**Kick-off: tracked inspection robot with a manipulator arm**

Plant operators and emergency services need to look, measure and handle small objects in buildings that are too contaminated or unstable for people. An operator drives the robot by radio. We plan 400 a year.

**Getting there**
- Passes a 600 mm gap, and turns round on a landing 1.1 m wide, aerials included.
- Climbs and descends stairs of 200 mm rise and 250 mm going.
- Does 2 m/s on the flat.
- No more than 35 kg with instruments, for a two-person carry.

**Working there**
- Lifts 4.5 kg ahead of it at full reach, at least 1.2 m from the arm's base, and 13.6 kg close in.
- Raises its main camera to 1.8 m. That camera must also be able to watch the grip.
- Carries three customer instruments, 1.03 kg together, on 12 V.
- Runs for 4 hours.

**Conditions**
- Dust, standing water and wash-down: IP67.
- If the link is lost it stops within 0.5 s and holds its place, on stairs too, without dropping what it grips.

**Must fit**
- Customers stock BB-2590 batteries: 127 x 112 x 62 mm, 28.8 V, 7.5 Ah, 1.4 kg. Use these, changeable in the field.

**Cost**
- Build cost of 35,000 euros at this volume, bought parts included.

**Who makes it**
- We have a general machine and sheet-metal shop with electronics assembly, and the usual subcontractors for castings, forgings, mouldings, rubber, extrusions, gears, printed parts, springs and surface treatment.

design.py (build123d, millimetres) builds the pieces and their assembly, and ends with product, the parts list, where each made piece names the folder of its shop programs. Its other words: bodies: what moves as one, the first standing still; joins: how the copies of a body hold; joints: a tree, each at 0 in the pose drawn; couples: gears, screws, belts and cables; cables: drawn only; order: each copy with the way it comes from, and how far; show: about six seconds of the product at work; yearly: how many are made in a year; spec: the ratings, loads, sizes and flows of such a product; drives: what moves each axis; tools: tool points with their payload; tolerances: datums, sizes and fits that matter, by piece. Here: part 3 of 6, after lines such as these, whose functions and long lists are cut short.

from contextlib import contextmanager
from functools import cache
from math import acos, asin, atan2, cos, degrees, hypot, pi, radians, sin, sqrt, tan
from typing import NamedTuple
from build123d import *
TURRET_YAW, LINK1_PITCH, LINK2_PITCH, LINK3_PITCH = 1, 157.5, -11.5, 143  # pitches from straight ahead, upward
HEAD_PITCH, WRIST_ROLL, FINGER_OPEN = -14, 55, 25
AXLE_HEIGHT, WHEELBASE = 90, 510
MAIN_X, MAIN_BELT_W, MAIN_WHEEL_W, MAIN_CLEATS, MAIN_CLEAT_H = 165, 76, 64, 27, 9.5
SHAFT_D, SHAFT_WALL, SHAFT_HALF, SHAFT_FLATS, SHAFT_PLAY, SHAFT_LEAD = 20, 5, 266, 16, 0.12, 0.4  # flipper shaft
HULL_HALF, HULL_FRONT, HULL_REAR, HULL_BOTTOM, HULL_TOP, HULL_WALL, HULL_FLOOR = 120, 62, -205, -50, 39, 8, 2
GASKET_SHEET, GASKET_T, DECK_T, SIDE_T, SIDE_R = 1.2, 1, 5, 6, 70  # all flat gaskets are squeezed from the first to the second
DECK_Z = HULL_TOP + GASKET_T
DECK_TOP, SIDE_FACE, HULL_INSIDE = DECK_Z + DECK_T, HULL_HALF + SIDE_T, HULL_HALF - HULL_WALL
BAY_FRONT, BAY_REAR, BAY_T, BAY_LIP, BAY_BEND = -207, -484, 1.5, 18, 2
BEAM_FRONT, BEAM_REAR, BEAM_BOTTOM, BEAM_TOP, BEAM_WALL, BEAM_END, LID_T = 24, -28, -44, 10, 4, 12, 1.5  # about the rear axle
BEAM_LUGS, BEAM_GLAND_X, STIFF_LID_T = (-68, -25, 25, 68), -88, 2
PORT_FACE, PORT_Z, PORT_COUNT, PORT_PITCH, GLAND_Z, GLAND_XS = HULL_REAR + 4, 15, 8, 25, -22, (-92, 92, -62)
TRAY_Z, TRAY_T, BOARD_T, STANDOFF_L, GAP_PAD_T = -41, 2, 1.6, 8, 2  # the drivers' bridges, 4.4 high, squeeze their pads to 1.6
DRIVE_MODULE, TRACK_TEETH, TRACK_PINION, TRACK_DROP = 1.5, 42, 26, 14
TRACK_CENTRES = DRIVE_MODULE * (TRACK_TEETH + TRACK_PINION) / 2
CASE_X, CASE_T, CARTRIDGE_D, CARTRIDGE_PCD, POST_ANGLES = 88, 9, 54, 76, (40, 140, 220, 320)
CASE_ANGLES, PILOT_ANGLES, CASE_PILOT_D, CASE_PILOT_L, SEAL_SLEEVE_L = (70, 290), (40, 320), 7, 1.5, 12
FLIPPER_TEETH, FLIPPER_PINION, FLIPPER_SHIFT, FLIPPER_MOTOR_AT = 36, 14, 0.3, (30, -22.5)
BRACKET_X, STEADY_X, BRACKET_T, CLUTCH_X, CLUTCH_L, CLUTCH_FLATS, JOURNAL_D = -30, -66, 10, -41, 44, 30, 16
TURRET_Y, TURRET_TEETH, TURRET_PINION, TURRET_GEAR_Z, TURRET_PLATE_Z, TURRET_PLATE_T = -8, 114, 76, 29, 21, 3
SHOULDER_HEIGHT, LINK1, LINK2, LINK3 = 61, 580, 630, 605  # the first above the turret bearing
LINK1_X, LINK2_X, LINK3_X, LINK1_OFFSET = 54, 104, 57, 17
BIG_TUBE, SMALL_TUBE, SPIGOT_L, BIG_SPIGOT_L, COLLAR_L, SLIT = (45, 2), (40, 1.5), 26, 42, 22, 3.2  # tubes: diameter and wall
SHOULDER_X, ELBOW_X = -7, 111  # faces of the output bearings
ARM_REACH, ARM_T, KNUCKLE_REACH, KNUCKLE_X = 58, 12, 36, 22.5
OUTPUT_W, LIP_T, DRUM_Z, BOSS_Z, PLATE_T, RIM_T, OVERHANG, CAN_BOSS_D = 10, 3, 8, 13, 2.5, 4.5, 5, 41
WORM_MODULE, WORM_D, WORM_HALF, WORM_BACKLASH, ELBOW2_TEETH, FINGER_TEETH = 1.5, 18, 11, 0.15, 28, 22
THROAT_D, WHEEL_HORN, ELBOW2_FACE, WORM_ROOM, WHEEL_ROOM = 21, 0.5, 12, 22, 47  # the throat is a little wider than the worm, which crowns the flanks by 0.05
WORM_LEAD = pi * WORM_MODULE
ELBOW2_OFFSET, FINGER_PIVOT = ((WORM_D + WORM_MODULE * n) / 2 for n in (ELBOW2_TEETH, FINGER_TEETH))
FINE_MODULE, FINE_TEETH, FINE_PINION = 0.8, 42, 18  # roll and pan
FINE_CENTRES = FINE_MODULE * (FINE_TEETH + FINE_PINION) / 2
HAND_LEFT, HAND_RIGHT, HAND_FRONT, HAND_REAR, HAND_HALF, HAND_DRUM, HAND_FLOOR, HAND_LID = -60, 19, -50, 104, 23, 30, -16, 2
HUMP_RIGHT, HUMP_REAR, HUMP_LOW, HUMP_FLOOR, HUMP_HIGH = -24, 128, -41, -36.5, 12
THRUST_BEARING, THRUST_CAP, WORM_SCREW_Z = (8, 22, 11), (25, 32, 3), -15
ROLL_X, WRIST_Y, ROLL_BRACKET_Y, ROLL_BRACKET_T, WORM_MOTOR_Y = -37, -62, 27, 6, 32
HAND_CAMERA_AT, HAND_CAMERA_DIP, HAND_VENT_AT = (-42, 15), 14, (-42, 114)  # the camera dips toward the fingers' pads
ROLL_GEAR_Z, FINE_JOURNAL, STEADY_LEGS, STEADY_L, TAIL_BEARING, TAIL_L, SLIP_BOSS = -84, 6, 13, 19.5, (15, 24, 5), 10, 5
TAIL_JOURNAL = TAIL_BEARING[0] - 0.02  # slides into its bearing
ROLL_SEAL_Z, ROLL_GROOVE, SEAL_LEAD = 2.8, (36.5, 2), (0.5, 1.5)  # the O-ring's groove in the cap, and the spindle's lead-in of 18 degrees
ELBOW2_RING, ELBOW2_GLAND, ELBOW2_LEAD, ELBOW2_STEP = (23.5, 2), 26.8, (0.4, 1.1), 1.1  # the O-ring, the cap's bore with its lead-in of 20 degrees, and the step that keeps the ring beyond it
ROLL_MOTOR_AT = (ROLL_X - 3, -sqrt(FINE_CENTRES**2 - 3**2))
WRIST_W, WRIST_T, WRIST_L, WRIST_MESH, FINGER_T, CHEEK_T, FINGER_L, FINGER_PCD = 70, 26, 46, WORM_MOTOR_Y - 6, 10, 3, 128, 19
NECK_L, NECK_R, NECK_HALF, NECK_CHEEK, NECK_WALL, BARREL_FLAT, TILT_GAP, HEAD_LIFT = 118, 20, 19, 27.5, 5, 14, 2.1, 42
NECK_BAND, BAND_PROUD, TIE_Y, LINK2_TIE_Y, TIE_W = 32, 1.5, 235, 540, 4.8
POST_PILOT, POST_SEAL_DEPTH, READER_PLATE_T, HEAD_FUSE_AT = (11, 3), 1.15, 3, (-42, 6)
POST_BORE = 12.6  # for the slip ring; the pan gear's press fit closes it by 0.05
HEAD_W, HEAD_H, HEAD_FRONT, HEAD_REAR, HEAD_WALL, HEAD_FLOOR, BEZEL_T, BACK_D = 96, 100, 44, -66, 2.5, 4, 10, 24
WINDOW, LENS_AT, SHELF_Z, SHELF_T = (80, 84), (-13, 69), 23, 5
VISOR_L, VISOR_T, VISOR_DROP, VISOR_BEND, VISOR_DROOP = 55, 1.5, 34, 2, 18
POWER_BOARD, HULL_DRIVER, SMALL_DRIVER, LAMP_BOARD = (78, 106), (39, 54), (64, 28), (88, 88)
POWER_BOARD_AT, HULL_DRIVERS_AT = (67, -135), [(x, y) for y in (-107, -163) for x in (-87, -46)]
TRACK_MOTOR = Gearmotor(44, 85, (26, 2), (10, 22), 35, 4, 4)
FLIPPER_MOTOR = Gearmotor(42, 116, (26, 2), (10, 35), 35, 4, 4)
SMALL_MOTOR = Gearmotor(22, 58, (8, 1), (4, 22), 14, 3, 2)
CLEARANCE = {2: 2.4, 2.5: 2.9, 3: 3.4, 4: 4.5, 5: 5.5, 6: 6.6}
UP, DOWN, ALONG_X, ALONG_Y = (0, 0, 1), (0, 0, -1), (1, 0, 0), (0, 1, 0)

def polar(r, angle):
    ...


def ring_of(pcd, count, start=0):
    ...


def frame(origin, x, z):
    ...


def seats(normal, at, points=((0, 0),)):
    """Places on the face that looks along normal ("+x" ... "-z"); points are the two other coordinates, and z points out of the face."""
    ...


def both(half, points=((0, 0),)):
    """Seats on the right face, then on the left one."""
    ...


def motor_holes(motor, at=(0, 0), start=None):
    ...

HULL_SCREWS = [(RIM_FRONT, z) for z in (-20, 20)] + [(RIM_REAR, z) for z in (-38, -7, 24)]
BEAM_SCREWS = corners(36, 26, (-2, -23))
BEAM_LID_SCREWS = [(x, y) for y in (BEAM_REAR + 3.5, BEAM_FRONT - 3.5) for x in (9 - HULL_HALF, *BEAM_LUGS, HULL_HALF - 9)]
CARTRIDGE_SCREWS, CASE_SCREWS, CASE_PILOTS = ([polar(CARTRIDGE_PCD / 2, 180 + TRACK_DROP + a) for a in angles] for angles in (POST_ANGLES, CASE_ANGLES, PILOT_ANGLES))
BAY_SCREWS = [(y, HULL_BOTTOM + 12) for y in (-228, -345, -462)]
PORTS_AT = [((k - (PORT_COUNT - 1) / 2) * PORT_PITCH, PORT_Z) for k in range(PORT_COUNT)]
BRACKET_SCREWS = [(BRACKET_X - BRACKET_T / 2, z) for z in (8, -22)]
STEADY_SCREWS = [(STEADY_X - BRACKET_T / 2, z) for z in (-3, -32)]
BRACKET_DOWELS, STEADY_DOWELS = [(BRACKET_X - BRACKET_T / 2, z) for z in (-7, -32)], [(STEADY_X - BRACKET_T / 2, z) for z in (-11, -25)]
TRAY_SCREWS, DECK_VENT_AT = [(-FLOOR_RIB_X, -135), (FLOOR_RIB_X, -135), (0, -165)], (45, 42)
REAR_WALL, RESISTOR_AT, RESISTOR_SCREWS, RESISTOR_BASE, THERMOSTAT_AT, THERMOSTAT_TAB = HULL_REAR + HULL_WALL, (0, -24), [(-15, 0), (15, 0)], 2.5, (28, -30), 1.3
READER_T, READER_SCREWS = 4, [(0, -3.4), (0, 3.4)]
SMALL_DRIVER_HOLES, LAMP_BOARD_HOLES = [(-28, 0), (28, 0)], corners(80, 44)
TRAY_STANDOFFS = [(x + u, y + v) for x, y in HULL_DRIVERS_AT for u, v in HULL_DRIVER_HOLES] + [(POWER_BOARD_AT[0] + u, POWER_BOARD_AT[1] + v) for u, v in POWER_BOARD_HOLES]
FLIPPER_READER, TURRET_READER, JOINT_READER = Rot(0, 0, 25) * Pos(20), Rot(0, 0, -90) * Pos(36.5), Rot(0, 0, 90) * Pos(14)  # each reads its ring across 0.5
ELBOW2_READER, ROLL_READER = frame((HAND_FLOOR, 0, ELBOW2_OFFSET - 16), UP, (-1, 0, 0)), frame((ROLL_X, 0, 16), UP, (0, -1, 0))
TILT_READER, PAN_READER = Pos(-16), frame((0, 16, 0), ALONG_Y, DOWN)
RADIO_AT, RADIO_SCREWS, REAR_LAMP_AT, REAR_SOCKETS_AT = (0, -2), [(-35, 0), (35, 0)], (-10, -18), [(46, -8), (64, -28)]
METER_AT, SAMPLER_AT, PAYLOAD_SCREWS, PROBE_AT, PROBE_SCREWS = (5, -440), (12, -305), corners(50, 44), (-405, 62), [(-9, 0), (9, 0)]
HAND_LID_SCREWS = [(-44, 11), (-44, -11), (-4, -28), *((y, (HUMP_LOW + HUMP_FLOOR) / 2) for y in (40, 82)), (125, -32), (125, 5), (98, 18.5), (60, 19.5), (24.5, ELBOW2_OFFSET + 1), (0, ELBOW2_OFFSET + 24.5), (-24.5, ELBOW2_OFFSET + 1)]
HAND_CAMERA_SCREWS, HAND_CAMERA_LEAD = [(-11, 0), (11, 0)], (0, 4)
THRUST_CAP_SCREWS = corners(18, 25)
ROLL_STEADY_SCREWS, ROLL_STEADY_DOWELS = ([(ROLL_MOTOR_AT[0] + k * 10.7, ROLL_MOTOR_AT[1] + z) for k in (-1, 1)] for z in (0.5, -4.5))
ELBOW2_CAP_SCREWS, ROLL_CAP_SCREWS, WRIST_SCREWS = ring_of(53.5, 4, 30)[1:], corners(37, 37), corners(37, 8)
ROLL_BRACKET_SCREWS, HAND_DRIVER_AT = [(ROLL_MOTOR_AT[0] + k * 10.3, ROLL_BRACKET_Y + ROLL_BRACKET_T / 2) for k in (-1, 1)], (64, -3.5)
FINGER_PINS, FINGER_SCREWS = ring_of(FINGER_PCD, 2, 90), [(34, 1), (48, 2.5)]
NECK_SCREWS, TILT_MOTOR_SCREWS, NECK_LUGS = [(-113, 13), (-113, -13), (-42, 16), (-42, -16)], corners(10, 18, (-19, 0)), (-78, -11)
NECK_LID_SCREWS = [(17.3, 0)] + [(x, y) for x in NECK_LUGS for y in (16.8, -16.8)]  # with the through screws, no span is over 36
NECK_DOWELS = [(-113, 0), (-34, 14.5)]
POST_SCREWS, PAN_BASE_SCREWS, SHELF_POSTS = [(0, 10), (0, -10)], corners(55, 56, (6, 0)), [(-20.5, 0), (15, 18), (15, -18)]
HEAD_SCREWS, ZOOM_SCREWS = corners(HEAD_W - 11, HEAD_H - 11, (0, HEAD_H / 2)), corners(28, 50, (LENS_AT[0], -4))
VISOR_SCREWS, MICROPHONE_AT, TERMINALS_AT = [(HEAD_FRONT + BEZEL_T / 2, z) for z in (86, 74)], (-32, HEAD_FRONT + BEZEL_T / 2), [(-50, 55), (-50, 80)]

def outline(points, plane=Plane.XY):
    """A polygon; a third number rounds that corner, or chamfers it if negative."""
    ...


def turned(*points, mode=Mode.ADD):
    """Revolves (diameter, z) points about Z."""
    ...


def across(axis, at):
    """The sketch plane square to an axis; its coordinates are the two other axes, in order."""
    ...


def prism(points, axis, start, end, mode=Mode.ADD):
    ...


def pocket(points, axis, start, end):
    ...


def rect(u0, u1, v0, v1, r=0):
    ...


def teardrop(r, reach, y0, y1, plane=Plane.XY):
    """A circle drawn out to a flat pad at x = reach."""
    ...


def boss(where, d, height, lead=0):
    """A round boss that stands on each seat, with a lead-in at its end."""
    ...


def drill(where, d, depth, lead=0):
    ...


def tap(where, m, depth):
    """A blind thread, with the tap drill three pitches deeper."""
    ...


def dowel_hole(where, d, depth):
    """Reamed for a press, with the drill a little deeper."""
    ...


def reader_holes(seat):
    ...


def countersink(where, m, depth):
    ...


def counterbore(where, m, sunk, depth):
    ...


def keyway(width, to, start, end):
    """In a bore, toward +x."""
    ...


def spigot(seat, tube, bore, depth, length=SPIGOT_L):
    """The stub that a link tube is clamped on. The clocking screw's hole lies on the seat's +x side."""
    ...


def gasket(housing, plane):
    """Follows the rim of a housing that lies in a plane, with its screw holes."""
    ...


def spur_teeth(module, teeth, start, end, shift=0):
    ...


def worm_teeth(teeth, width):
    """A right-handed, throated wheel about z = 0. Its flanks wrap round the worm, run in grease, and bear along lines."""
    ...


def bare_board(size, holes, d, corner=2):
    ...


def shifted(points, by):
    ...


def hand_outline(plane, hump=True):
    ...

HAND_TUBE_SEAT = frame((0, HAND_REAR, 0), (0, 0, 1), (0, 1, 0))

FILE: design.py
def make_hand_housing():
    """The tail of link 3: the worm gear of elbow 2 on the right, the wrist's drive under a lid on the left."""
    step, elbow, roll = HAND_FLOOR + 3, [(0, ELBOW2_OFFSET)], [(ROLL_X, 0)]
    with BuildPart() as housing:
        extrude(hand_outline(across("x", HAND_LEFT)), HUMP_RIGHT - HAND_LEFT, dir=(1, 0, 0))
        extrude(hand_outline(across("x", HUMP_RIGHT), hump=False), step - HUMP_RIGHT, dir=(1, 0, 0))
        with BuildSketch(across("x", step)) as gearbox:
            add(outline([(-HAND_DRUM, ELBOW2_OFFSET), (-HAND_DRUM, -HAND_RIGHT, 3), (HAND_REAR, -HAND_RIGHT), (HAND_REAR, HAND_RIGHT), (0, HAND_RIGHT)]))
            with Locations(*elbow):
                Circle(HAND_DRUM)
            fillet([v for v in gearbox.vertices() if abs(v.Y - HAND_RIGHT) < 0.1 and 0 < v.X < HAND_REAR], 10.5)
        extrude(amount=HAND_RIGHT - step)
        spigot(HAND_TUBE_SEAT, SMALL_TUBE, 25, HAND_REAR + SPIGOT_L - WORM_MOTOR_Y + 11)
        # the inside
        pocket([(-38, -20.5, 5.5), (101, -20.5, 5.5), (101, 8, 5.5), (86, 20.5, 5.5), (68, 20.5, 5.5), (62.5, 16.3, 3), (57.5, 16.3, 3), (52, 20.5, 5.5),
                (19, 20.5), (19, ELBOW2_OFFSET + 19, 14), (-19, ELBOW2_OFFSET + 19, 14), (-19, 20.5), (-38, 20.5, 5.5)], "x", HAND_LEFT, HAND_FLOOR)
        pocket(rect(3, HUMP_REAR - 6, HUMP_FLOOR, HUMP_HIGH - 5, 5.5), "x", HAND_LEFT, HUMP_RIGHT - 3)
        drill(seats("+y", WORM_MOTOR_Y), WORM_ROOM, WORM_MOTOR_Y + WORM_HALF + 2)
        drill(seats("-y", -HAND_DRUM), 19, HAND_DRUM)
        drill(seats("-y", -HAND_DRUM), THRUST_BEARING[1] - 0.01, THRUST_BEARING[2], 0.4)
        tap(seats("-y", -HAND_DRUM, THRUST_CAP_SCREWS), 3, 7.8)
        tap(reader_holes(ELBOW2_READER), 2, 4.8)
        drill(seats("+x", HAND_RIGHT, elbow), WHEEL_ROOM, HAND_RIGHT + 8, 0.5)
        drill(seats("+x", -8, elbow), 23.99, 5)
        drill(seats("+x", -8, elbow), 21, 8)
        drill(seats("-x", HAND_FLOOR, [(HAND_REAR - 9, 0)]), 10, 8)
        drill(seats("-y", HAND_FRONT, roll), 40.99, 5, 0.4)
        drill(seats("-y", HAND_FRONT, roll), 37.5, 18)
        tap(seats("-y", HAND_FRONT, shifted(ROLL_CAP_SCREWS, roll[0])), 3, 6)
        tap(seats("+x", HAND_RIGHT, shifted(ELBOW2_CAP_SCREWS, elbow[0])), 2.5, 6)
        drill(seats("+x", HAND_RIGHT, [(WORM_MOTOR_Y - 3, 0)]), CLEARANCE[3], 8)
        tap(seats("-x", HAND_LEFT, HAND_LID_SCREWS), 2.5, 5)
        countersink(seats("-z", HUMP_LOW, ROLL_BRACKET_SCREWS), 2.5, HUMP_FLOOR - HUMP_LOW)
        drill(seats("+z", HUMP_HIGH, [HAND_VENT_AT]), 12, 9)  # M12 x 1
        drill(seats("-z", HUMP_LOW, shifted(HAND_CAMERA_SCREWS, HAND_CAMERA_AT)), 2.5, HUMP_FLOOR - HUMP_LOW)
        drill(seats("-z", HUMP_LOW, shifted([HAND_CAMERA_LEAD], HAND_CAMERA_AT)), 6.5, HUMP_FLOOR - HUMP_LOW)
    return housing.part


HAND_DRIVER_POSTS = shifted(SMALL_DRIVER_HOLES, HAND_DRIVER_AT)


def make_hand_gasket():
    return gasket(make_hand_housing(), across("x", HAND_LEFT))


def make_hand_camera():
    """Stands on z = 0 and looks toward +y, a little downward."""
    with BuildPart() as camera:
        prism(rect(-15, 15, -11, 11, 3), "z", 0, 3)
        prism([(-11, 0), (11, 0), (11, 3), (11 + 16 * tan(radians(HAND_CAMERA_DIP)), 19, 1), (-11, 22, 4)], "x", -8, 8)
        boss([Location((0, 11 + 9 * tan(radians(HAND_CAMERA_DIP)), 12), (-90 - HAND_CAMERA_DIP, 0, 0))], 12, 2.5, 0.5)
        drill(seats("+z", 3, HAND_CAMERA_SCREWS), CLEARANCE[2.5], 3)
    return camera.part


def make_thrust_cap():
    """Clamps the outer ring at the tip of elbow 2's worm, and covers its nut."""
    w, h, t = THRUST_CAP
    with BuildPart() as cap:
        prism(rect(-w / 2, w / 2, -h / 2, h / 2, 3), "z", 0, t)
        boss(seats("+z", t), 21, 7, 1)
        drill(seats("-z", 0), 17.5, 8.5)
        drill(seats("+z", t, THRUST_CAP_SCREWS), CLEARANCE[3], t)
    return cap.part


def make_hand_lid():
    with BuildPart() as lid:
        extrude(hand_outline(Plane.XY), HAND_LID, dir=(0, 0, 1))
        drill(seats("+z", HAND_LID, HAND_LID_SCREWS), CLEARANCE[2.5], HAND_LID)
        drill(seats("+z", HAND_LID, HAND_DRIVER_POSTS), 4.2, HAND_LID)
    return lid.part


def make_small_driver():
    return bare_board(SMALL_DRIVER, tuple(SMALL_DRIVER_HOLES), 3.2)


WORM_FOOT = 6 - WORM_MOTOR_Y


def threaded_worm(*nose):
    """Hardened and polished."""
    tip, root, flank, foot = WORM_D + 2 * WORM_MODULE, WORM_D - 2.5 * WORM_MODULE, tan(radians(20)), WORM_FOOT
    with BuildPart() as worm:
        turned(*nose, (tip, WORM_HALF), (tip, -WORM_HALF), (11.5, -WORM_HALF), (11.5, foot + 5), (10, foot + 5), (10, foot, -0.4), (0, foot))
        gap = lambda d: WORM_LEAD / 4 + (d - WORM_D) / 2 * flank
        section = outline([(root / 2, -gap(root)), (tip / 2 + 0.3, -gap(tip + 0.6)), (tip / 2 + 0.3, gap(tip + 0.6)), (root / 2, gap(root))], Plane.XZ)
        groove = sweep(section, Edge.make_helix(WORM_LEAD, WORM_LEAD, WORM_D / 2), is_frenet=True, mode=Mode.PRIVATE)
        for k in range(-3, 3):
            add(Pos(0, 0, k * WORM_LEAD) * groove, mode=Mode.SUBTRACT)
        drill(seats("-z", foot), SMALL_MOTOR.shaft[0] + 0.02, 17.5)
        drill(seats("+x", 5.75, [(0, WORM_SCREW_Z)]), 3, 5.75)
    return worm.part


def make_worm():
    """The gripper's, with a land for its lip seal."""
    with BuildPart() as worm:
        add(threaded_worm((0, 18), (6, 18, -0.4), (6, 13), (8.5, 13), (8.5, WORM_HALF)))
        turned((11, WORM_FOOT + 5), (12, WORM_FOOT + 5, -0.2), (12, WORM_FOOT + 9), (11, WORM_FOOT + 9))
    return worm.part


def make_elbow_worm():
    """An M6 nut holds its nose in the bearing that takes its thrust both ways."""
    d, _, width = THRUST_BEARING
    seat, end = HAND_DRUM - width, HAND_DRUM - 0.3
    return threaded_worm((0, end + 8), (6, end + 8, -0.6), (6, end + 1.6), (4.6, end + 1.6), (4.6, end), (d, end, -0.4), (d, seat), (11, seat), (11, WORM_HALF))


def motor_mount(seat, thickness):
    """Holes for a small gearmotor that stands behind a wall; the seat is on the wall's near face."""
    drill([seat], SMALL_MOTOR.pilot[0], thickness)
    counterbore([seat * Pos(*p) for p in motor_holes(SMALL_MOTOR)], 2, 2.4, thickness)


def make_worm_flange():
    """Joins elbow 2's motor and the worm's radial bearing; the motor stands on z = 0. Its screw is tightened after the worm's nut, and holds only the motor's torque."""
    with BuildPart() as flange:
        turned((0, 0), (24.96, 0), (24.96, 11, -0.5), (18.99, 11, -0.3), (18.99, 6), (15, 6), (15, 5.6), (0, 5.6))
        motor_mount(Pos(0, 0, 6), 6)
        tap(seats("+x", 12.5, [(0, 3)]), 3, 5.5)
    return flange.part


def make_elbow_worm_wheel():
    """Its flanks bear 310 MPa with link 3 level and 390 at the drive's peak (DIN 3996), of the 425 that tin bronze lasts at."""
    with BuildPart() as wheel:
        worm_teeth(ELBOW2_TEETH, ELBOW2_FACE)
        boss(seats("-z", -ELBOW2_FACE / 2), 27, 5)
        boss(seats("-z", -11), 23.5, 1)
        drill(seats("-z", -12), 18, 18, 0.4)
        keyway(4, 10.8, -12, 6)
    return wheel.part


def make_elbow_2_cap():
    """z = 0 lies on the hand housing."""
    with BuildPart() as cap:
        turned((31.99, -7, -0.4), (WHEEL_ROOM - 0.04, -7, -0.5), (WHEEL_ROOM - 0.04, 0), (2 * HAND_DRUM, 0), (2 * HAND_DRUM, 3, -0.3),
               (ELBOW2_GLAND + 2 * ELBOW2_LEAD[0], 3), (ELBOW2_GLAND, 3 - ELBOW2_LEAD[1], 1), (ELBOW2_GLAND, 0), (31.99, 0))
        countersink(seats("+z", 3, ELBOW2_CAP_SCREWS), 2.5, 3)
    return cap.part

def make_roll_cap():
    with BuildPart() as cap:
        prism(rect(-HAND_HALF, HAND_HALF, -HAND_HALF, HAND_HALF, 4.5), "z", 0, 5)
        drill(seats("+z", 5), 34.3, 5)
        drill(seats("+z", ROLL_SEAL_Z + ROLL_GROOVE[1] / 2), *ROLL_GROOVE)
        countersink(seats("+z", 5, ROLL_CAP_SCREWS), 3, 5)
    return cap.part


def make_roll_spindle():
    """Holds the grip motor; the wrist is bolted on z = 0."""
    with BuildPart() as spindle:
        turned((18.99, 8.5, -0.3), (22.97, 8.5, -0.5), (22.97, 0), (44, 0, -0.5), (44, -6, -0.5), (34, -6), (34, SEAL_LEAD[1] - 12, 1), (34 - 2 * SEAL_LEAD[0], -12), (30, -12),
               (30, -17), (28.6, -17), (28.6, -18.6), (30, -18.6), (30, -21, -0.5),
               (26.08, -21), (26.08, ROLL_GEAR_Z + 4, -0.4), (23, ROLL_GEAR_Z + 4), (23, -6), (0, -6), (0, -0.4), (15, -0.4), (15, 0), (18.99, 0))
        motor_mount(Location(), 6)
        drill(seats("+z", 0, WRIST_SCREWS), 3, 6)
    return spindle.part


def make_roll_gear():
    """Its journal carries the encoder's ring and runs in the wrist's second bearing, which takes 380 of the teeth's 443 N."""
    with BuildPart() as gear:
        spur_teeth(FINE_MODULE, FINE_TEETH, 0, 10)
        boss(seats("-z", 0), 19, 1)
        boss(seats("-z", -1), TAIL_JOURNAL, TAIL_L - 1, 0.5)
        drill(seats("+z", 10), 26, 6, 0.4)
        drill(seats("+z", 10), 5, 10 + TAIL_L)
    return gear.part


def make_fine_pinion():
    """Its hub faces the motor. The journal beyond its teeth takes two thirds of their load off the motor's shaft."""
    with BuildPart() as pinion:
        spur_teeth(FINE_MODULE, FINE_PINION, 5, 12)
        boss(seats("+z", 0), 12, 5)
        boss(seats("+z", 12), FINE_JOURNAL - 0.02, 6.5, 0.3)
        drill(seats("-z", 0), SMALL_MOTOR.shaft[0] + 0.02, 18.5)
        drill(seats("+x", 6, [(0, 2.5)]), 3, 6)
    return pinion.part


ROLL_MOTOR_SEAT = seats("-y", 0, [ROLL_MOTOR_AT])[0] * Rot(0, 0, -90)


def make_roll_bracket():
    """Holds the roll motor and the wrist's second bearing at their centre distance; it is seated in the corner of the hump's floor."""
    edge, lobe, axis = HUMP_RIGHT - 3, ROLL_X + 15, seats("-y", 0, [(ROLL_X, 0)])
    with BuildPart() as bracket:
        prism([(-54, HUMP_FLOOR), (edge, HUMP_FLOOR), (edge, -18, 6.5), (lobe, -8, 8), (lobe, 7, 8), (edge, 14, 6.5), (edge, 20), (-54, 20)], "y", 0, ROLL_BRACKET_T)
        boss(seats("+y", ROLL_BRACKET_T, [(ROLL_X, 0)]), 25, SLIP_BOSS)
        motor_mount(ROLL_MOTOR_SEAT, ROLL_BRACKET_T)
        drill(axis, TAIL_BEARING[1] - 0.01, TAIL_BEARING[2], 0.3)
        drill(axis, 21, ROLL_BRACKET_T)
        drill(axis, 12.5, ROLL_BRACKET_T + SLIP_BOSS)
        drill(seats("-y", 0, ROLL_STEADY_SCREWS), 2.5, ROLL_BRACKET_T)
        drill(seats("-y", 0, ROLL_STEADY_DOWELS), 2.49, ROLL_BRACKET_T)
        drill(reader_holes(ROLL_READER), 2, ROLL_BRACKET_T)
        tap(seats("-z", HUMP_FLOOR, shifted(ROLL_BRACKET_SCREWS, (0, -ROLL_BRACKET_Y))), 2.5, 4.5)
    return bracket.part


def make_roll_steady():
    """Bridges the roll pinion and carries its journal; it stands on the bracket at y = 0."""
    x, z = ROLL_MOTOR_AT
    with BuildPart() as steady:
        prism(shifted([(-13, -8), (13, -8), (13, 3.5), (3, 5.7), (-3, 5.7), (-13, 3.5)], ROLL_MOTOR_AT), "y", -STEADY_L, 0)
        pocket(rect(x - 8.4, x + 8.4, z - 10, z + 10), "y", -STEADY_LEGS, 0)
        drill(seats("+y", -STEADY_LEGS, [ROLL_MOTOR_AT]), FINE_JOURNAL + 2, STEADY_L - STEADY_LEGS, 0.3)
        drill(seats("+y", 0, ROLL_STEADY_SCREWS), CLEARANCE[2.5], STEADY_L)
        drill(seats("+y", 0, ROLL_STEADY_DOWELS), 2.52, 4.5)
        drill(seats("+y", 0, ROLL_STEADY_DOWELS), 2.35, 6)
    return steady.part


def make_wrist():
    """The fingers swing in its slot, on each side of the worm."""
    half, gap, roof = WRIST_W / 2, FINGER_T / 2 + CHEEK_T + 0.2, WRIST_MESH + 12.5
    with BuildPart() as wrist:
        prism([(-23, 0), (23, 0), (half + 1, WRIST_MESH + 4, 9), (10, WRIST_L, 3), (-10, WRIST_L, 3), (-half - 1, WRIST_MESH + 4, 9)], "y", -WRIST_T / 2, WRIST_T / 2)
        pocket(rect(-gap, gap, 4.5, roof, 3.2), "x", -WRIST_W, WRIST_W)
        for way in (1, -1):
            pocket(rect(-gap, gap, WRIST_MESH + 6, WRIST_L), "x", way * 9.5, way * WRIST_W)
        drill(seats("-z", 0), 23, 8.7, 0.3)
        drill(seats("-z", 0), WORM_ROOM - 0.4, roof)
        drill(seats("-z", roof), 13.99, 5.5)
        drill(seats("-z", roof), 11, 6)
        counterbore(seats("+z", 10, WRIST_SCREWS), 3, 7, 10)
        drill(seats("+y", WRIST_T / 2, [(way * FINGER_PIVOT, WRIST_MESH) for way in (1, -1)]), 6, WRIST_T)
    return wrist.part


def make_finger_wheel():
    """Its teeth lie a quarter pitch off its pins: turned over, it fits the worm's other side. They bear 330 MPa at the rated grip and 425 at the peak (DIN 3996)."""
    with BuildPart() as wheel:
        worm_teeth(FINGER_TEETH, FINGER_T)
        drill(seats("+z", FINGER_T / 2), 6.03, FINGER_T)
        drill(seats("+z", FINGER_T / 2, ring_of(FINGER_PCD, 2, 90 + 90 / FINGER_TEETH)), 3, FINGER_T)
        drill(seats("+z", FINGER_T / 2, [p for start in (30, -30) for p in ring_of(FINGER_PCD, 2, start + 90 / FINGER_TEETH)]), 6.5, FINGER_T)  # lightening
    return wheel.part


def make_finger_cheek():
    """x points along the closed finger, y outward, where it stands proud of the wheel's teeth and takes the knocks."""
    with BuildPart() as cheek:
        prism([(-13, -13.5, 12.5), (8, -13.5, 8), (16, -10, 12), (52, -5, 3), (52, 10, 3), (10, 19, 12), (-13, 19, 12.5)], "z", 0, CHEEK_T)
        drill(seats("+z", CHEEK_T), 6.03, CHEEK_T)
        drill(seats("+z", CHEEK_T, FINGER_PINS), 3, CHEEK_T)
        drill(seats("+z", CHEEK_T, FINGER_SCREWS), CLEARANCE[3], CHEEK_T)
    return cheek.part


PAD_T, PAD_L = 2, 18


def make_finger():
    face = PAD_T + 0.1 - FINGER_PIVOT
    inside = Edge.make_three_point_arc((54, -5), (84, -5), (FINGER_L - PAD_L, face))
    with BuildPart() as finger:
        with BuildSketch():
            with BuildLine():
                add(inside)
                Polyline((FINGER_L - PAD_L, face), (FINGER_L, face), (FINGER_L, face + 5))
                ThreePointArc((FINGER_L, face + 5), (96, 8), (54, 10))
                Polyline((54, 10), (30, 6.5), (30, -5), (54, -5))
            make_face()
            with Locations(*[inside @ (k / 9) + Vector(0, -1.2) for k in range(1, 9)]):  # serrations
                Circle(2.8, mode=Mode.SUBTRACT)
        extrude(amount=FINGER_T / 2, both=True)
        drill(seats("+z", FINGER_T / 2, FINGER_SCREWS), CLEARANCE[3], FINGER_T)
        drill(seats("+z", FINGER_T / 2, shifted([polar(59.5, 97 - 12 * k) for k in range(5)], (71, -54))), 5.5, FINGER_T)
    return finger.part


def make_finger_pad():
    with BuildPart() as pad:
        prism(rect(-PAD_L / 2, PAD_L / 2, -FINGER_T / 2, FINGER_T / 2, 1), "z", 0, PAD_T)
    return pad.part


# ---------------------------------------------------------------- neck
NECK_TUBE_SEAT = frame((0, -NECK_L, 0), (0, 0, 1), (0, -1, 0))
NECK_SIDES = [frame((way * NECK_HALF, 0, 0), ALONG_Y, (way, 0, 0)) for way in (1, -1)]


def banded(*end):
    """The neck's side view, from the raised band at the tube's end to the corner at its other end."""
    lower = [(-NECK_L, -NECK_R - BAND_PROUD, 1), (NECK_BAND - NECK_L, -NECK_R - BAND_PROUD, 3), (NECK_BAND - NECK_L + 5, -NECK_R, 9.5), end]
    return lower + [(p[0], -p[1], *p[2:]) for p in lower[::-1]]


def neck_outline(plane):
    with BuildSketch(plane) as sketch:
        add(outline(banded(0, -NECK_R)))
        Circle(NECK_R)
    return sketch.sketch


def make_neck_block():
    with BuildPart() as neck:
        prism(banded(-26, -NECK_R, 8), "x", -NECK_HALF, NECK_HALF)
        spigot(NECK_TUBE_SEAT, SMALL_TUBE, 22, SPIGOT_L + 14)
        pocket([(-108, -17, 5.5), (-48, -17, 5.5), (-48, -11), (-30, -11, 5.5), (-30, 11, 5.5), (-48, 11), (-48, 17, 5.5), (-108, 17, 5.5)], "x", -NECK_HALF, NECK_HALF)
        tap(both(NECK_HALF, NECK_SCREWS), 3, 10)
        dowel_hole([face * Pos(*p) for face in NECK_SIDES for p in NECK_DOWELS], 3, 4.5)
    return neck.part


def make_neck_cheek():
    """x points to the tilt axis, z outward from the block. The left one holds the tilt motor, the right one the harness and the encoder."""
    lug, nose = NECK_LUGS
    rim = [(-108, 17.5, 4.5), (lug - 7, 17.5, 4.5), (lug - 2.5, 13.7, 2), (lug + 2.5, 13.7, 2), (lug + 7, 17.5, 4.5), (-48, 17.5, 4.5), (-48, 12), (-36, 12), (-36, 17.5, 4.5),
           (nose - 7, 17.5, 4.5), (nose - 2.5, 13.7, 2), (14.6, 13.7, 12.7)]
    with BuildPart() as cheek:
        extrude(neck_outline(Plane.XY), NECK_CHEEK, dir=(0, 0, 1))
        pocket([(p[0], -p[1], *p[2:]) for p in rim] + rim[::-1], "z", NECK_WALL, NECK_CHEEK)
        pocket(rect(-104, -54, -12, 12, 6), "z", 0, NECK_WALL)
        drill(seats("-z", 0), 20.99, 4, 0.3)
        drill(seats("-z", 0), 19, NECK_WALL)
        countersink(seats("-z", 0, TILT_MOTOR_SCREWS), 3, NECK_WALL)
        drill(seats("-z", 0, NECK_DOWELS), 3.02, NECK_WALL)
        drill(seats("-z", 0, NECK_DOWELS), 2.85, NECK_WALL + 1.5)
        drill(seats("+z", NECK_CHEEK, NECK_SCREWS), CLEARANCE[3], NECK_CHEEK)
        tap(seats("+z", NECK_CHEEK, NECK_LID_SCREWS), 2.5, 6)
    return cheek.part


def make_reader_plate():
    """Carries the tilt encoder's read head in the right cheek; its screws close the holes that hold the motor in the left one."""
    with BuildPart() as plate:
        prism(rect(-28, -10.5, -12.5, 12.5, 2), "z", 0, READER_PLATE_T)
        drill(seats("+z", READER_PLATE_T, TILT_MOTOR_SCREWS), 3, READER_PLATE_T)
        drill(reader_holes(Pos(0, 0, READER_PLATE_T) * TILT_READER), 2, READER_PLATE_T)
    return plate.part


def make_neck_gasket():
    return gasket(make_neck_cheek(), across("z", NECK_CHEEK))


def make_neck_lid():
    with BuildPart() as lid:
        extrude(neck_outline(Plane.XY), STIFF_LID_T, dir=(0, 0, 1))
        drill(seats("+z", STIFF_LID_T, NECK_SCREWS), CLEARANCE[3], STIFF_LID_T)
        drill(seats("+z", STIFF_LID_T, NECK_LID_SCREWS), CLEARANCE[2.5], STIFF_LID_T)
    return lid.part


def make_tilt_motor():
    """Its face is z = 0, with the body above it and the shaft below."""
    with BuildPart() as motor:
        prism([(-29, -13, 2), (13, -13, 12), (13, 13, 12), (-29, 13, 2)], "z", 0, 22.5)
        boss(seats("-x", -29, [(0, 11.5)]), 22, 56, 1)
        drill(seats("-z", 0), 6.1, 6)
        drill(seats("-z", 0, TILT_MOTOR_SCREWS), 3, 7)
    return motor.part


def make_tilt_shaft():
    with BuildPart() as shaft:
        turned((0, 5.9), (6, 5.9), (6, -16, -0.3), (0, -16))
        pocket(rect(2.5, 4, -4, 4), "z", -16, -3)
    return shaft.part


def make_tilt_barrel():
    """z is the tilt axis, to the right; the pan post stands on the flat at +x. An O-ring lies between each end and its cheek."""
    half, step = NECK_HALF - TILT_GAP, NECK_HALF - 0.5
    with BuildPart() as barrel:
        turned((0, -step - 5), (15, -step - 5, -0.4), (15, -NECK_HALF), (17, -NECK_HALF), (17, -step), (22, -step), (22, -half), (2 * NECK_R, -half, -1),
               (2 * NECK_R, half, -1), (22, half), (22, step), (17, step), (17, NECK_HALF), (15, NECK_HALF), (15, 30, -0.4), (0, 30))
        pocket(rect(BARREL_FLAT, 2 * NECK_R, -NECK_R, NECK_R), "z", -half, half)
        drill(seats("+z", 30), 8, 34)
        drill(seats("-z", -step - 5), 6.02, 16.5)
        drill(seats("+x", BARREL_FLAT), 8, BARREL_FLAT)
        drill(seats("+x", BARREL_FLAT), POST_PILOT[0], POST_PILOT[1] + 0.5)
        drill(seats("+x", BARREL_FLAT), POST_PILOT[0] + 3.8, POST_SEAL_DEPTH)
        counterbore(seats("-x", -NECK_R, [(y, x) for x, y in POST_SCREWS]), 3, 11, NECK_R + BARREL_FLAT)
        drill(seats("-x", -NECK_R, [(0, -13)]), 4.5, 8)
        drill(seats("-x", -NECK_R, [(0, -13)]), 4, NECK_R)
    return barrel.part


def make_pan_post():
    """z = 0 is the head's underside. An O-ring lies round the pilot at its foot, and the encoder's ring on its top."""
    foot, (pilot, length) = BARREL_FLAT - HEAD_LIFT, POST_PILOT
    with BuildPart() as post:
        turned((8, foot - length), (pilot - 0.03, foot - length, -0.4), (pilot - 0.03, foot), (28, foot), (28, -9.4, -1), (22.5, -9.4), (22.5, -6), (20, -6), (20, 10, -0.3),
               (18.06, 10), (18.06, 19.5, -0.4), (15, 19.5), (15, 21.5, -0.2), (POST_BORE, 21.5, -0.3), (POST_BORE, -2), (8, -2))
        tap(seats("-z", foot, POST_SCREWS), 3, 8)
    return post.part


def make_pan_gear():
    with BuildPart() as gear:
        spur_teeth(FINE_MODULE, FINE_TEETH, 1, 8)
        boss(seats("+z", 0), 22.5, 1)
        drill(seats("-z", 0), 18, 8, 0.4)
    return gear.part


# ---------------------------------------------------------------- head
def make_pan_base():
    """Closes the head from below, and holds the pan bearings and the pinion's bush at their centre distance."""
    with BuildPart() as base:
        prism(rect(-30, 42, -34, 34, 6), "z", -3, 0)
        prism(rect(-24.8, 36.8, -22.8, 22.8, 5.3), "z", 0, 3)
        boss(seats("-z", -3), 36, 6, 1)
        extrude(teardrop(16, FINE_CENTRES + 6.5, -6, 6, across("z", 3)), 7, dir=UP)
        drill(seats("+z", 10, [(FINE_CENTRES, 0)]), FINE_JOURNAL + 2, 6.5, 0.3)
        drill(seats("+z", 10, [(FINE_CENTRES, 0)]), FINE_JOURNAL + 1.8, 8.5)
        drill(seats("-z", -9), 26.99, 7, 0.3)
        drill(seats("+z", 10), 26.99, 4, 0.3)
        drill(seats("+z", 10), 25, 16)
        countersink(seats("-z", -3, PAN_BASE_SCREWS), 3, 3)
        drill(seats("+z", 3, SHELF_POSTS), 3, 6)
    return base.part


PAN_MOTOR_SEAT = seats("-z", 0, [(FINE_CENTRES, 0)])[0]


def make_pan_shelf():
    with BuildPart() as shelf:
        prism([(-24.5, -7, 4), (10, -22.5, 6), (22, -22.5, 5), (36, -8, 6), (36, 8, 6), (22, 22.5, 5), (-7, 22.5, 4), (-24.5, 7, 4)], "z", 0, SHELF_T)
        drill(reader_holes(PAN_READER), 2, SHELF_T)
        motor_mount(PAN_MOTOR_SEAT, SHELF_T)
        drill(seats("+z", SHELF_T), 5, SHELF_T)
        drill(seats("+z", SHELF_T, SHELF_POSTS), CLEARANCE[3], SHELF_T)
    return shelf.part


def head_section(inset=0):
    return rect(inset - HEAD_W / 2, HEAD_W / 2 - inset, inset, HEAD_H - inset, 5)


def head_room():
    return [(*p[:2], -10) for p in rect(HEAD_WALL - HEAD_W / 2, HEAD_W / 2 - HEAD_WALL, HEAD_FLOOR, HEAD_H - HEAD_WALL)]


def make_head_shell():
    with BuildPart() as shell:
        prism(head_section(), "y", HEAD_REAR, HEAD_FRONT)
        pocket(head_room(), "y", HEAD_REAR, HEAD_FRONT)
        pocket(rect(-25, 37, -23, 23, 5.5), "z", 0, HEAD_FLOOR + 2)
        drill(seats("-z", 0, PAN_BASE_SCREWS), 3, HEAD_FLOOR)
        tap(seats("+y", HEAD_FRONT, HEAD_SCREWS) + seats("-y", HEAD_REAR, HEAD_SCREWS), 3, 8)
        countersink(seats("+z", HEAD_H, ZOOM_SCREWS), 3, HEAD_WALL)
        drill(seats("-x", -HEAD_W / 2, TERMINALS_AT), 8, HEAD_WALL)
    return shell.part


def make_head_gasket():
    return gasket(make_head_shell(), across("y", HEAD_REAR))


LAMP_Z = (HEAD_H + HEAD_FLOOR - HEAD_WALL) / 2


def make_bezel():
    front = HEAD_FRONT + BEZEL_T
    with BuildPart() as bezel:
        left = -HEAD_W / 2
        prism(head_section() + [(left, 38, 7.5), (left - 3, 32, 2), (left - 3, 14, 2), (left, 8, 7.5)], "y", HEAD_FRONT, front)  # with the pad low on its left
        chamfer(bezel.edges().group_by(Axis.Y)[-1], 1)
        pocket(rect(-WINDOW[0] / 2, WINDOW[0] / 2, LAMP_Z - WINDOW[1] / 2, LAMP_Z + WINDOW[1] / 2, 12), "y", front - 3, front)
        pocket(rect(3.5 - WINDOW[0] / 2, WINDOW[0] / 2 - 3.5, LAMP_Z + 3.5 - WINDOW[1] / 2, LAMP_Z - 3.5 + WINDOW[1] / 2, 8.5), "y", HEAD_FRONT, front)
        counterbore(seats("+y", front, HEAD_SCREWS), 3, 4, BEZEL_T)
        tap(seats("-y", HEAD_FRONT, shifted(LAMP_BOARD_HOLES, (0, LAMP_Z))), 2.5, 4.5)
        tap(both(HEAD_W / 2, VISOR_SCREWS), 3, 4.6)
        drill(seats("+z", HEAD_H, [MICROPHONE_AT]), 4, 5.5)
        drill(seats("+z", HEAD_H, [MICROPHONE_AT]), 3.3, 16)
    return bezel.part


def make_window():
    with BuildPart() as window:
        prism(rect(0.2 - WINDOW[0] / 2, WINDOW[0] / 2 - 0.2, 0.2 - WINDOW[1] / 2, WINDOW[1] / 2 - 0.2, 11.8), "z", 0, 3)
    return window.part


LAMP_LENS_AT = (-LENS_AT[0], LENS_AT[1] - LAMP_Z)


def make_lamp_board():
    """Seen from the front, with a hole for the zoom lens."""
    with BuildPart() as board:
        prism(rect(-LAMP_BOARD[0] / 2, LAMP_BOARD[0] / 2, -LAMP_BOARD[1] / 2, LAMP_BOARD[1] / 2, -9), "z", 0, BOARD_T)
        drill(seats("+z", BOARD_T, LAMP_BOARD_HOLES), 2.7, BOARD_T)
        drill(seats("+z", BOARD_T, [LAMP_LENS_AT]), 37, BOARD_T)
    return board.part


def make_zoom_camera():
    top = HEAD_H - HEAD_WALL
    with BuildPart() as camera:
        prism(rect(LENS_AT[0] - 23, LENS_AT[0] + 23, top - 56, top, 2), "y", -46, 36)
        boss(seats("+y", 36, [LENS_AT]), 35, 13, 1)
        drill(seats("+y", 49, [LENS_AT]), 28, 1.5)
        drill(seats("+z", top, ZOOM_SCREWS), 3, 6)
    return camera.part


BACK_BOARD_Z, BACK_BOARD_Y = 52, HEAD_REAR - 12


def make_head_back():
    """Faceted rear cover, with two bosses for the head's driver board. A wall of 2 stands round each screw's well, so that none opens into the head."""
    y0, y1, y2, well = HEAD_REAR, HEAD_REAR - 4, HEAD_REAR - BACK_D, 6.4
    crown = lambda inset: rect(inset - 42, 42 - inset, 26 + inset, 88 - inset, 5)
    room = lambda points: [(*p[:2], 11) for p in points]
    with BuildPart() as hollow:
        loft([outline(room(head_section(4)), across("y", y0)), outline(room(head_section(4)), across("y", y1)), outline(room(crown(2.5)), across("y", y2 + 2.5))], ruled=True)
        drill(seats("+y", y0, HEAD_SCREWS), well + 4, BACK_D)
    with BuildPart() as back:
        prism(head_section(), "y", y1, y0)
        loft([outline(head_section(), across("y", y1)), outline(crown(0), across("y", y2))], ruled=True)
        add(hollow.part, mode=Mode.SUBTRACT)
        drill(seats("-y", y1, HEAD_SCREWS), CLEARANCE[3], 4)
        drill(seats("+y", y1, HEAD_SCREWS), well, BACK_D)
        posts = shifted(SMALL_DRIVER_HOLES, (0, BACK_BOARD_Z))
        boss(seats("+y", y2 + 2, posts), 7, BACK_BOARD_Y - y2 - 2)
        drill(seats("+y", BACK_BOARD_Y, posts), 2.3, 9.5)
    return back.part


VISOR_FRAME = Location((0, HEAD_FRONT + BEZEL_T + 1, HEAD_H - 1.5), (-VISOR_DROOP, 0, 0))
VISOR_HOLES = [(p.Y, p.Z) for p in ((VISOR_FRAME.inverse() * Pos(0, *at)).position for at in VISOR_SCREWS)]
VISOR_FLAP = [(0, 0), (VISOR_L, 0), (VISOR_L, -8), (8, -VISOR_DROP), (-10, -VISOR_DROP, 3), (-10, -7, 3), (0, -7)]


def make_visor():
    """z = 0 is the roof's upper face, y forward; the flaps lie on the bezel's sides."""
    half = HEAD_W / 2 + VISOR_T
    with BuildPart() as visor:
        prism([(-half, -VISOR_DROP), (-half, 0, VISOR_BEND + VISOR_T), (half, 0, VISOR_BEND + VISOR_T), (half, -VISOR_DROP), (half - VISOR_T, -VISOR_DROP), (half - VISOR_T, -VISOR_T, VISOR_BEND),
               (VISOR_T - half, -VISOR_T, VISOR_BEND), (VISOR_T - half, -VISOR_DROP)], "y", -10, VISOR_L)
        prism(VISOR_FLAP, "x", -half, half, Mode.INTERSECT)
        drill(both(half, VISOR_HOLES), CLEARANCE[3], VISOR_T)
    return visor.part


def make_tube_tie():
    r = SMALL_TUBE[0] / 2
    with BuildPart() as tie:
        turned((2 * r, 0), (2 * r + 2.6, 0), (2 * r + 2.6, TIE_W), (2 * r, TIE_W))
        prism(rect(r + 0.5, r + 5, -3, 3, 1), "z", -1, TIE_W + 1)
    return tie.part


def make_microphone():
    with BuildPart() as microphone:
        turned((0, -4), (4, -4), (4, 0), (8, 0), (8, 4), (5, 4), (5, 18), (24, 20, 2), (24, 30, 3), (8, 36), (0, 36))
    return microphone.part


# ---------------------------------------------------------------- assembly: places, bodies, joins and order are noted step by step
places, bodies, joins, couples, joints, drives, order = {}, {"hull": []}, [], [], [], [], []
benches = [order]
SIDES = {"right": 1, "left": -1}


def point(at, *p):
    return [round(v, 3) + 0 for v in (at * Pos(*p or (0, 0, 0))).position]


def heading(at, way=UP):
    return [round(v, 5) + 0 for v in (at * Pos(*way)).position - at.position]


def on(at, where):
    return [at * seat for seat in where]


def copies(name, where, body):
    known = places.setdefault(name, [])
    names = [f"{name}-{len(known) + k + 1}" for k in range(len(where))]
    known += where
    bodies.setdefault(body, []).extend(names)
    return names


def put(name, where, body, way=UP, travel=60, join=None, **words):
    """Copies of a piece come to their places from a direction in their own coordinates. join is (other copy, kind)."""
    single = isinstance(where, Location)
    where = [where] if single else where
    names, ways = copies(name, where, body), [heading(at, way) for at in where]
    for start in (w for k, w in enumerate(ways) if w not in ways[:k]):
        step = {"put": [n for n, w in zip(names, ways) if w == start], **words}
        benches[-1].append(step if "in_place" in words or "path" in words else {**step, "from": start, "travel": travel})
    joins.extend([n, *join] for n in names if join)
    return names[0] if single else names


def put_unit(parts, way=UP, travel=60):
    """The fixed and the moving part of a bought unit go in together; a part is (name, place, body)."""
    names = [copies(name, [at], body)[0] for name, at, body in parts]
    benches[-1].append({"put": names, "from": heading(parts[0][1], way), "travel": travel})
    return names


def put_bearing(kind, at, inner, outer, way=UP, travel=60):
    return put_unit([(f"Bearing {kind} inner", at, inner), (f"Bearing {kind} outer", at, outer)], way, travel)


def put_screws(kind, m, length, where, body, travel=None, sealed_in=None):
    """Every screw goes in with thread locker; one that pierces a sealed wall also has sealant under its head."""
    names = put(f"{kind} screw M{m}x{length}", where, body, travel=travel or length + 4)
    seal(*[(name, sealed_in) for name in names if sealed_in])


def put_motor(name, at, turned_to, fixed, moving, way=DOWN):
    return put_unit([(f"{name} motor", at, fixed), (f"{name} motor shaft", turned_to, moving)], way)


def put_reader(at, body, length=8):
    put("Encoder reader", at, body, UP, 12)
    put_screws("Sunk", 2, length, reader_holes(at * up(READER_T)), body)


def press(*pairs):
    """Bought rings, bushes, seals, keys, dowels and clinch standoffs grip by their own tolerances, and are drawn size on size"""
    joins.extend([a, b, "press"] for a, b in pairs)


def bond(*pairs):
    joins.extend([a, b, "glue"] for a, b in pairs)


def seal(*pairs):
    bond(*pairs)


@contextmanager
def aside(name, place, way=UP, travel=120, **words):
    """What is put inside this block is built on the bench first, and then fitted as one."""
    benches.append([])
    yield
    steps = benches.pop()
    benches[-1] += [{"group": name, "steps": steps}, {"put": [f"@{name}"], **({} if "path" in words else {"from": heading(place, way), "travel": travel}), **words}]


def hinge(name, on_body, at, way=UP, **words):
    joints.append({"name": name, "type": "hinge", "on": on_body, "moves": name, "at": point(at), "axis": heading(at, way), **words})


def drive(joint, by, rated, peak, speed, brake=True):
    drives.append({"joint": joint, "by": by, "rated": rated, "peak": peak, "speed": speed, "brake": brake})


def axis_of(joint):
    return Vector(next(j["axis"] for j in joints if j["name"] == joint))


def geared(pinion, gear, ratio, between):
    """A spur pinion runs against its gear."""
    couples.append({"follows": pinion, "drive": gear, "ratio": -ratio * round(axis_of(pinion).dot(axis_of(gear))), "between": between})


def meshed(pinion, gear, pinion_teeth, teeth):
    """Turns a pinion until its teeth lie in the gear's gaps."""
    seen = pinion.inverse() * gear
    line, tooth = (degrees(atan2(y, x)) for x, y, z in (-seen.position, heading(seen, ALONG_X)))
    return pinion * Rot(0, 0, line + 180 + 180 / pinion_teeth - (tooth - line) * teeth / pinion_teeth)


def meshed_worm(worm, wheel, teeth):
    """Turns a worm until its groove lies on the wheel's nearest tooth."""
    x, y, z = min((point(worm.inverse() * wheel, *p) for p in ring_of(WORM_MODULE * teeth, teeth)), key=lambda p: hypot(p[0], p[1]))
    return worm * Rot(0, 0, degrees(atan2(y, x)) - 360 * z / WORM_LEAD)


def up(z):
    return Pos(0, 0, z)


def stock_length(length):
    return 5 * round(length / 5)


CHASSIS = up(AXLE_HEIGHT)
BEAM = CHASSIS * Pos(0, -WHEELBASE)
DECK = CHASSIS * up(DECK_Z)
TURRET_AXIS = CHASSIS * Pos(0, TURRET_Y)
TURRET = TURRET_AXIS * up(DECK_TOP + DRUM_Z) * Rot(0, 0, TURRET_YAW)
LINK_1 = TURRET * up(SHOULDER_HEIGHT) * Rot(LINK1_PITCH, 0, 0)
LINK_2 = LINK_1 * Pos(0, LINK1) * Rot(LINK2_PITCH - LINK1_PITCH, 0, 0)
HAND = LINK_2 * Pos(LINK3_X, LINK2) * Rot(LINK3_PITCH - LINK2_PITCH, 0, 0) * up(-ELBOW2_OFFSET)
WRIST = HAND * frame((ROLL_X, WRIST_Y, 0), UP, (0, -1, 0)) * Rot(0, 0, -WRIST_ROLL)
NECK = HAND * Pos(0, LINK3)
HEAD = NECK * Rot(HEAD_PITCH - LINK3_PITCH, 0, 0) * up(HEAD_LIFT)
SHOULDER_DRUM = LINK_1 * frame((SHOULDER_X, 0, 0), ALONG_Y, ALONG_X)
ELBOW_DRUM = LINK_1 * frame((ELBOW_X, LINK1, 0), (0, -1, 0), (-1, 0, 0))
ELBOW_ARM = LINK_2 * frame((ELBOW_X, 0, 0), ALONG_Y, (-1, 0, 0))
KNUCKLE = LINK_2 * frame((LINK3_X + KNUCKLE_X, LINK2, 0), (0, -1, 0), (-1, 0, 0))
# Folded, the links lie in each other's way; the controller keeps them apart. Elbow 2 has its whole range with the arm upright and the head edge-on.
UNFOLDED = {"shoulder": 90 - LINK1_PITCH, "elbow 1": LINK1_PITCH - LINK2_PITCH, "tilt": LINK3_PITCH - 90 - HEAD_PITCH, "pan": 90}


def side(way, x, y=0, z=0, forward=1):
    """On the right (1) or left (-1) side: z points outward, x forward or back."""
    return CHASSIS * frame((way * x, y, z), (0, forward, 0), (way, 0, 0))


def drive_case(way):
    return side(way, CASE_X) * Rot(0, 0, way * (180 + TRACK_DROP))


def fit_track_drive(name, way):
    case, track, pinion = drive_case(way), f"{name} track", f"{name} pinion"
    motor = case * Pos(TRACK_CENTRES)
    shaft = meshed(motor, side(way, CASE_X), TRACK_PINION, TRACK_TEETH)
    with aside(f"{name} drive", CHASSIS, path=[[-way * (CASE_PILOT_L + 0.3), 0, 0], [0, -5, 0], [0, 0, 120]]):
        housing = put("Drive case", case, "hull")
        inner, outer = put_bearing("6806", case * up(2), track, "hull")
        unit = put_motor("Track", motor, shaft, "hull", pinion)
        put_screws("Sunk", 4, 16, on(motor, seats("+z", CASE_T, motor_holes(TRACK_MOTOR))), "hull")
        small = put("Track pinion", shaft * up(11), pinion, join=(unit[1], "glue"))
        large = put("Track gear", side(way, CASE_X + CASE_T), track)
    put_screws("Sunk", 4, 16, on(CHASSIS, seats("+x" if way > 0 else "-x", way * HULL_HALF, CASE_SCREWS)), "hull", sealed_in="Hull-1")
    press((outer, housing))
    seal((housing, "Hull-1"))
    hinge(track, "hull", side(way, MAIN_X), (0, 0, -way))
    hinge(pinion, "hull", motor, (0, 0, -way))
    geared(pinion, track, TRACK_TEETH / TRACK_PINION, [small, large])
    drive(track, unit, 8, 12, 1740)  # the peak is the driver's 15 A
    return inner


def fix_to_front_wall(piece, dowels, screws):
    press(*[(pin, piece) for pin in put("Dowel 4x10", on(CHASSIS, seats("+y", HULL_FRONT - 14, dowels)), "hull", travel=16, join=("Hull-1", "press"))])
    put_screws("Button", 4, 10, on(CHASSIS, seats("+y", HULL_FRONT - 4, screws)), "hull", sealed_in="Hull-1")
    seal((piece, "Hull-1"))

def fit_drives():
    bracket, clutch, shaft = side(1, BRACKET_X), side(-1, -CLUTCH_X), side(1, 0)
    motor = side(-1, -BRACKET_X, *FLIPPER_MOTOR_AT)
    output = meshed(motor, clutch, FLIPPER_PINION, FLIPPER_TEETH)
    with aside("flipper drive", CHASSIS):
        holder = put("Flipper bracket", bracket, "hull")
        put("Bush 20x10", bracket * up(-BRACKET_T), "hull", join=(holder, "press"))
        put_reader(bracket * FLIPPER_READER, "hull")
        put("Bush 16x10", motor * up(2.5), "hull", DOWN, join=(holder, "press"))
        unit = put_motor("Flipper", motor, output, "hull", "flipper pinion")
        put_screws("Sunk", 4, 16, on(motor, seats("+z", BRACKET_T, motor_holes(FLIPPER_MOTOR))), "hull")
        small = put("Flipper pinion", output * up(18), "flipper pinion", join=(unit[1], "glue"))
    fix_to_front_wall(holder, BRACKET_DOWELS, BRACKET_SCREWS)
    with aside("clutch", CHASSIS, path=[[-20, 0, 0], [0, 0, 120]]):
        put("Clutch hub", clutch, "flippers")
        put("Friction disc", clutch * up(7), "flippers")
        large = put("Flipper gear", clutch * up(8.5), "flippers")
        put("Friction disc", clutch * up(24.5), "flippers")
        put("Clutch plate", clutch * up(26), "flippers")
        put("Clutch spring", clutch * up(29), "flippers")
        put("Clutch nut", clutch * up(32), "flippers")
    with aside("flipper steady", CHASSIS, path=[[-22, 0, 0], [0, 0, 120]]):
        steady = put("Flipper steady", side(1, STEADY_X), "hull")
        put("Bush 16x10", motor * up(BRACKET_X - STEADY_X), "hull", DOWN, join=(steady, "press"))
    fix_to_front_wall(steady, STEADY_DOWELS, STEADY_SCREWS)
    ring = put("Encoder ring 20", bracket * up(1), "flippers", (-1, 0, 0), 30)
    hub_bearings = {name: fit_track_drive(name, way) for name, way in SIDES.items()}
    with aside("flipper shaft", shaft, DOWN, 2 * SHAFT_HALF):
        axle = put("Flipper shaft", shaft, "flippers")
        put("Key 5x30", shaft * Pos(SHAFT_D / 2 - 3, 0, CLUTCH_X - 20), "flippers", ALONG_X, 10, (axle, "press"))
    bond((ring, axle))
    put_screws("Set", 4, 12, on(clutch, seats("-y", -SHAFT_D / 2 - 12, [(0, 3.5)])), "flippers")
    hinge("flippers", "hull", bracket * up(-BRACKET_T / 2))
    hinge("flipper pinion", "hull", motor, DOWN)
    geared("flipper pinion", "flippers", FLIPPER_TEETH / FLIPPER_PINION, [small, large])
    drive("flippers", unit, 38, 60, 40)
    return hub_bearings


def fit_boards():
    tray = CHASSIS * up(TRAY_Z)
    with aside("board tray", tray):
        plate = put("Board tray", tray, "hull")
        put("Standoff M3x8", on(tray, seats("+z", 0, TRAY_STANDOFFS)), "hull", DOWN, 12, (plate, "press"))
        put("Gap pad", on(tray, seats("+z", TRAY_T, shifted(HULL_DRIVERS_AT, (0, 12)))), "hull", join=(plate, "glue"))
    put_screws("Button", 3, 6, on(tray, seats("+z", TRAY_T, TRAY_SCREWS)), "hull")
    resistor, thermostat = on(CHASSIS, seats("+y", REAR_WALL, [RESISTOR_AT, THERMOSTAT_AT]))
    put("Brake resistor", resistor, "hull", (0, -1, 0), 90)
    put_screws("Cap", 4, 10, on(resistor, seats("+z", RESISTOR_BASE, RESISTOR_SCREWS)), "hull", sealed_in="Hull-1")
    put("Thermostat", thermostat, "hull", (0, -1, 0), 90)
    put_screws("Button", 3, 8, [thermostat * up(THERMOSTAT_TAB)], "hull", sealed_in="Hull-1")
    put("Hull driver", on(tray, seats("+z", STANDOFF_L, HULL_DRIVERS_AT)), "hull", travel=90)
    put("Power board", tray * Pos(*POWER_BOARD_AT, STANDOFF_L), "hull", travel=90)
    put_screws("Button", 3, 6, on(tray, seats("+z", STANDOFF_L + BOARD_T, TRAY_STANDOFFS)), "hull")
    put("Payload port", on(CHASSIS, seats("-y", PORT_FACE, PORTS_AT)), "hull", travel=12)
    put("Cable gland", on(CHASSIS, seats("-y", HULL_REAR, [(x, GLAND_Z) for x in GLAND_XS])), "hull", travel=12)


def fit_frame():
    seal((put("Side plate right", side(1, HULL_HALF), "hull"), "Hull-1"))
    put_screws("Sunk", 4, 16, on(CHASSIS, seats("+x", SIDE_FACE, HULL_SCREWS)), "hull")
    with aside("rear beam", BEAM, (-1, 0, 0)):
        beam = put("Rear beam", BEAM, "hull")
        put("Radio", BEAM * Pos(*RADIO_AT, BEAM_BOTTOM + 2.5), "hull")
        put_screws("Sunk", 3, 8, on(BEAM, seats("-z", BEAM_BOTTOM, shifted(RADIO_SCREWS, RADIO_AT))), "hull", sealed_in=beam)
        put("Rear lamp", on(BEAM, seats("-y", BEAM_REAR, [REAR_LAMP_AT])), "hull", travel=12)
        for name, seat in zip(("Power button", "Tether socket"), seats("-y", BEAM_REAR, REAR_SOCKETS_AT)):
            put(name, BEAM * seat, "hull", travel=12)
        put("Cable gland", on(BEAM, seats("+y", BEAM_FRONT, [(BEAM_GLAND_X, GLAND_Z)])), "hull", travel=12)
        put("Rear beam gasket", BEAM * up(BEAM_TOP), "hull")
        put("Rear beam lid", BEAM * up(BEAM_TOP + GASKET_T), "hull")
        put_screws("Button", 3, 8, on(BEAM, seats("+z", BEAM_TOP + GASKET_T + STIFF_LID_T, BEAM_LID_SCREWS)), "hull")
    seal((put("Side plate left", side(-1, HULL_HALF, forward=-1), "hull"), "Hull-1"))
    put_screws("Sunk", 4, 16, on(CHASSIS, seats("-x", -SIDE_FACE, HULL_SCREWS)), "hull")
    put_screws("Sunk", 4, 12, on(BEAM, both(SIDE_FACE, BEAM_SCREWS)), "hull")
    floor = CHASSIS * up(HULL_BOTTOM)
    put("Bay floor", floor, "hull", DOWN)
    inside = HULL_HALF - BAY_T
    put_screws("Button", 4, 6, on(CHASSIS, seats("-x", inside, BAY_SCREWS) + seats("+x", -inside, BAY_SCREWS)), "hull")
    put("Probe", CHASSIS * frame((HULL_HALF, *PROBE_AT), (0, -1, 0), (-1, 0, 0)), "hull")
    put_screws("Sunk", 4, 12, on(CHASSIS, seats("+x", SIDE_FACE, shifted(PROBE_SCREWS, PROBE_AT))), "hull")
    for name, at in (("Dose meter", METER_AT), ("Air sampler", SAMPLER_AT)):
        put(name, floor * Pos(*at, BAY_T), "hull", travel=150)
        put_screws("Button", 4, 8, on(floor, seats("-z", 0, shifted(PAYLOAD_SCREWS, at))), "hull")
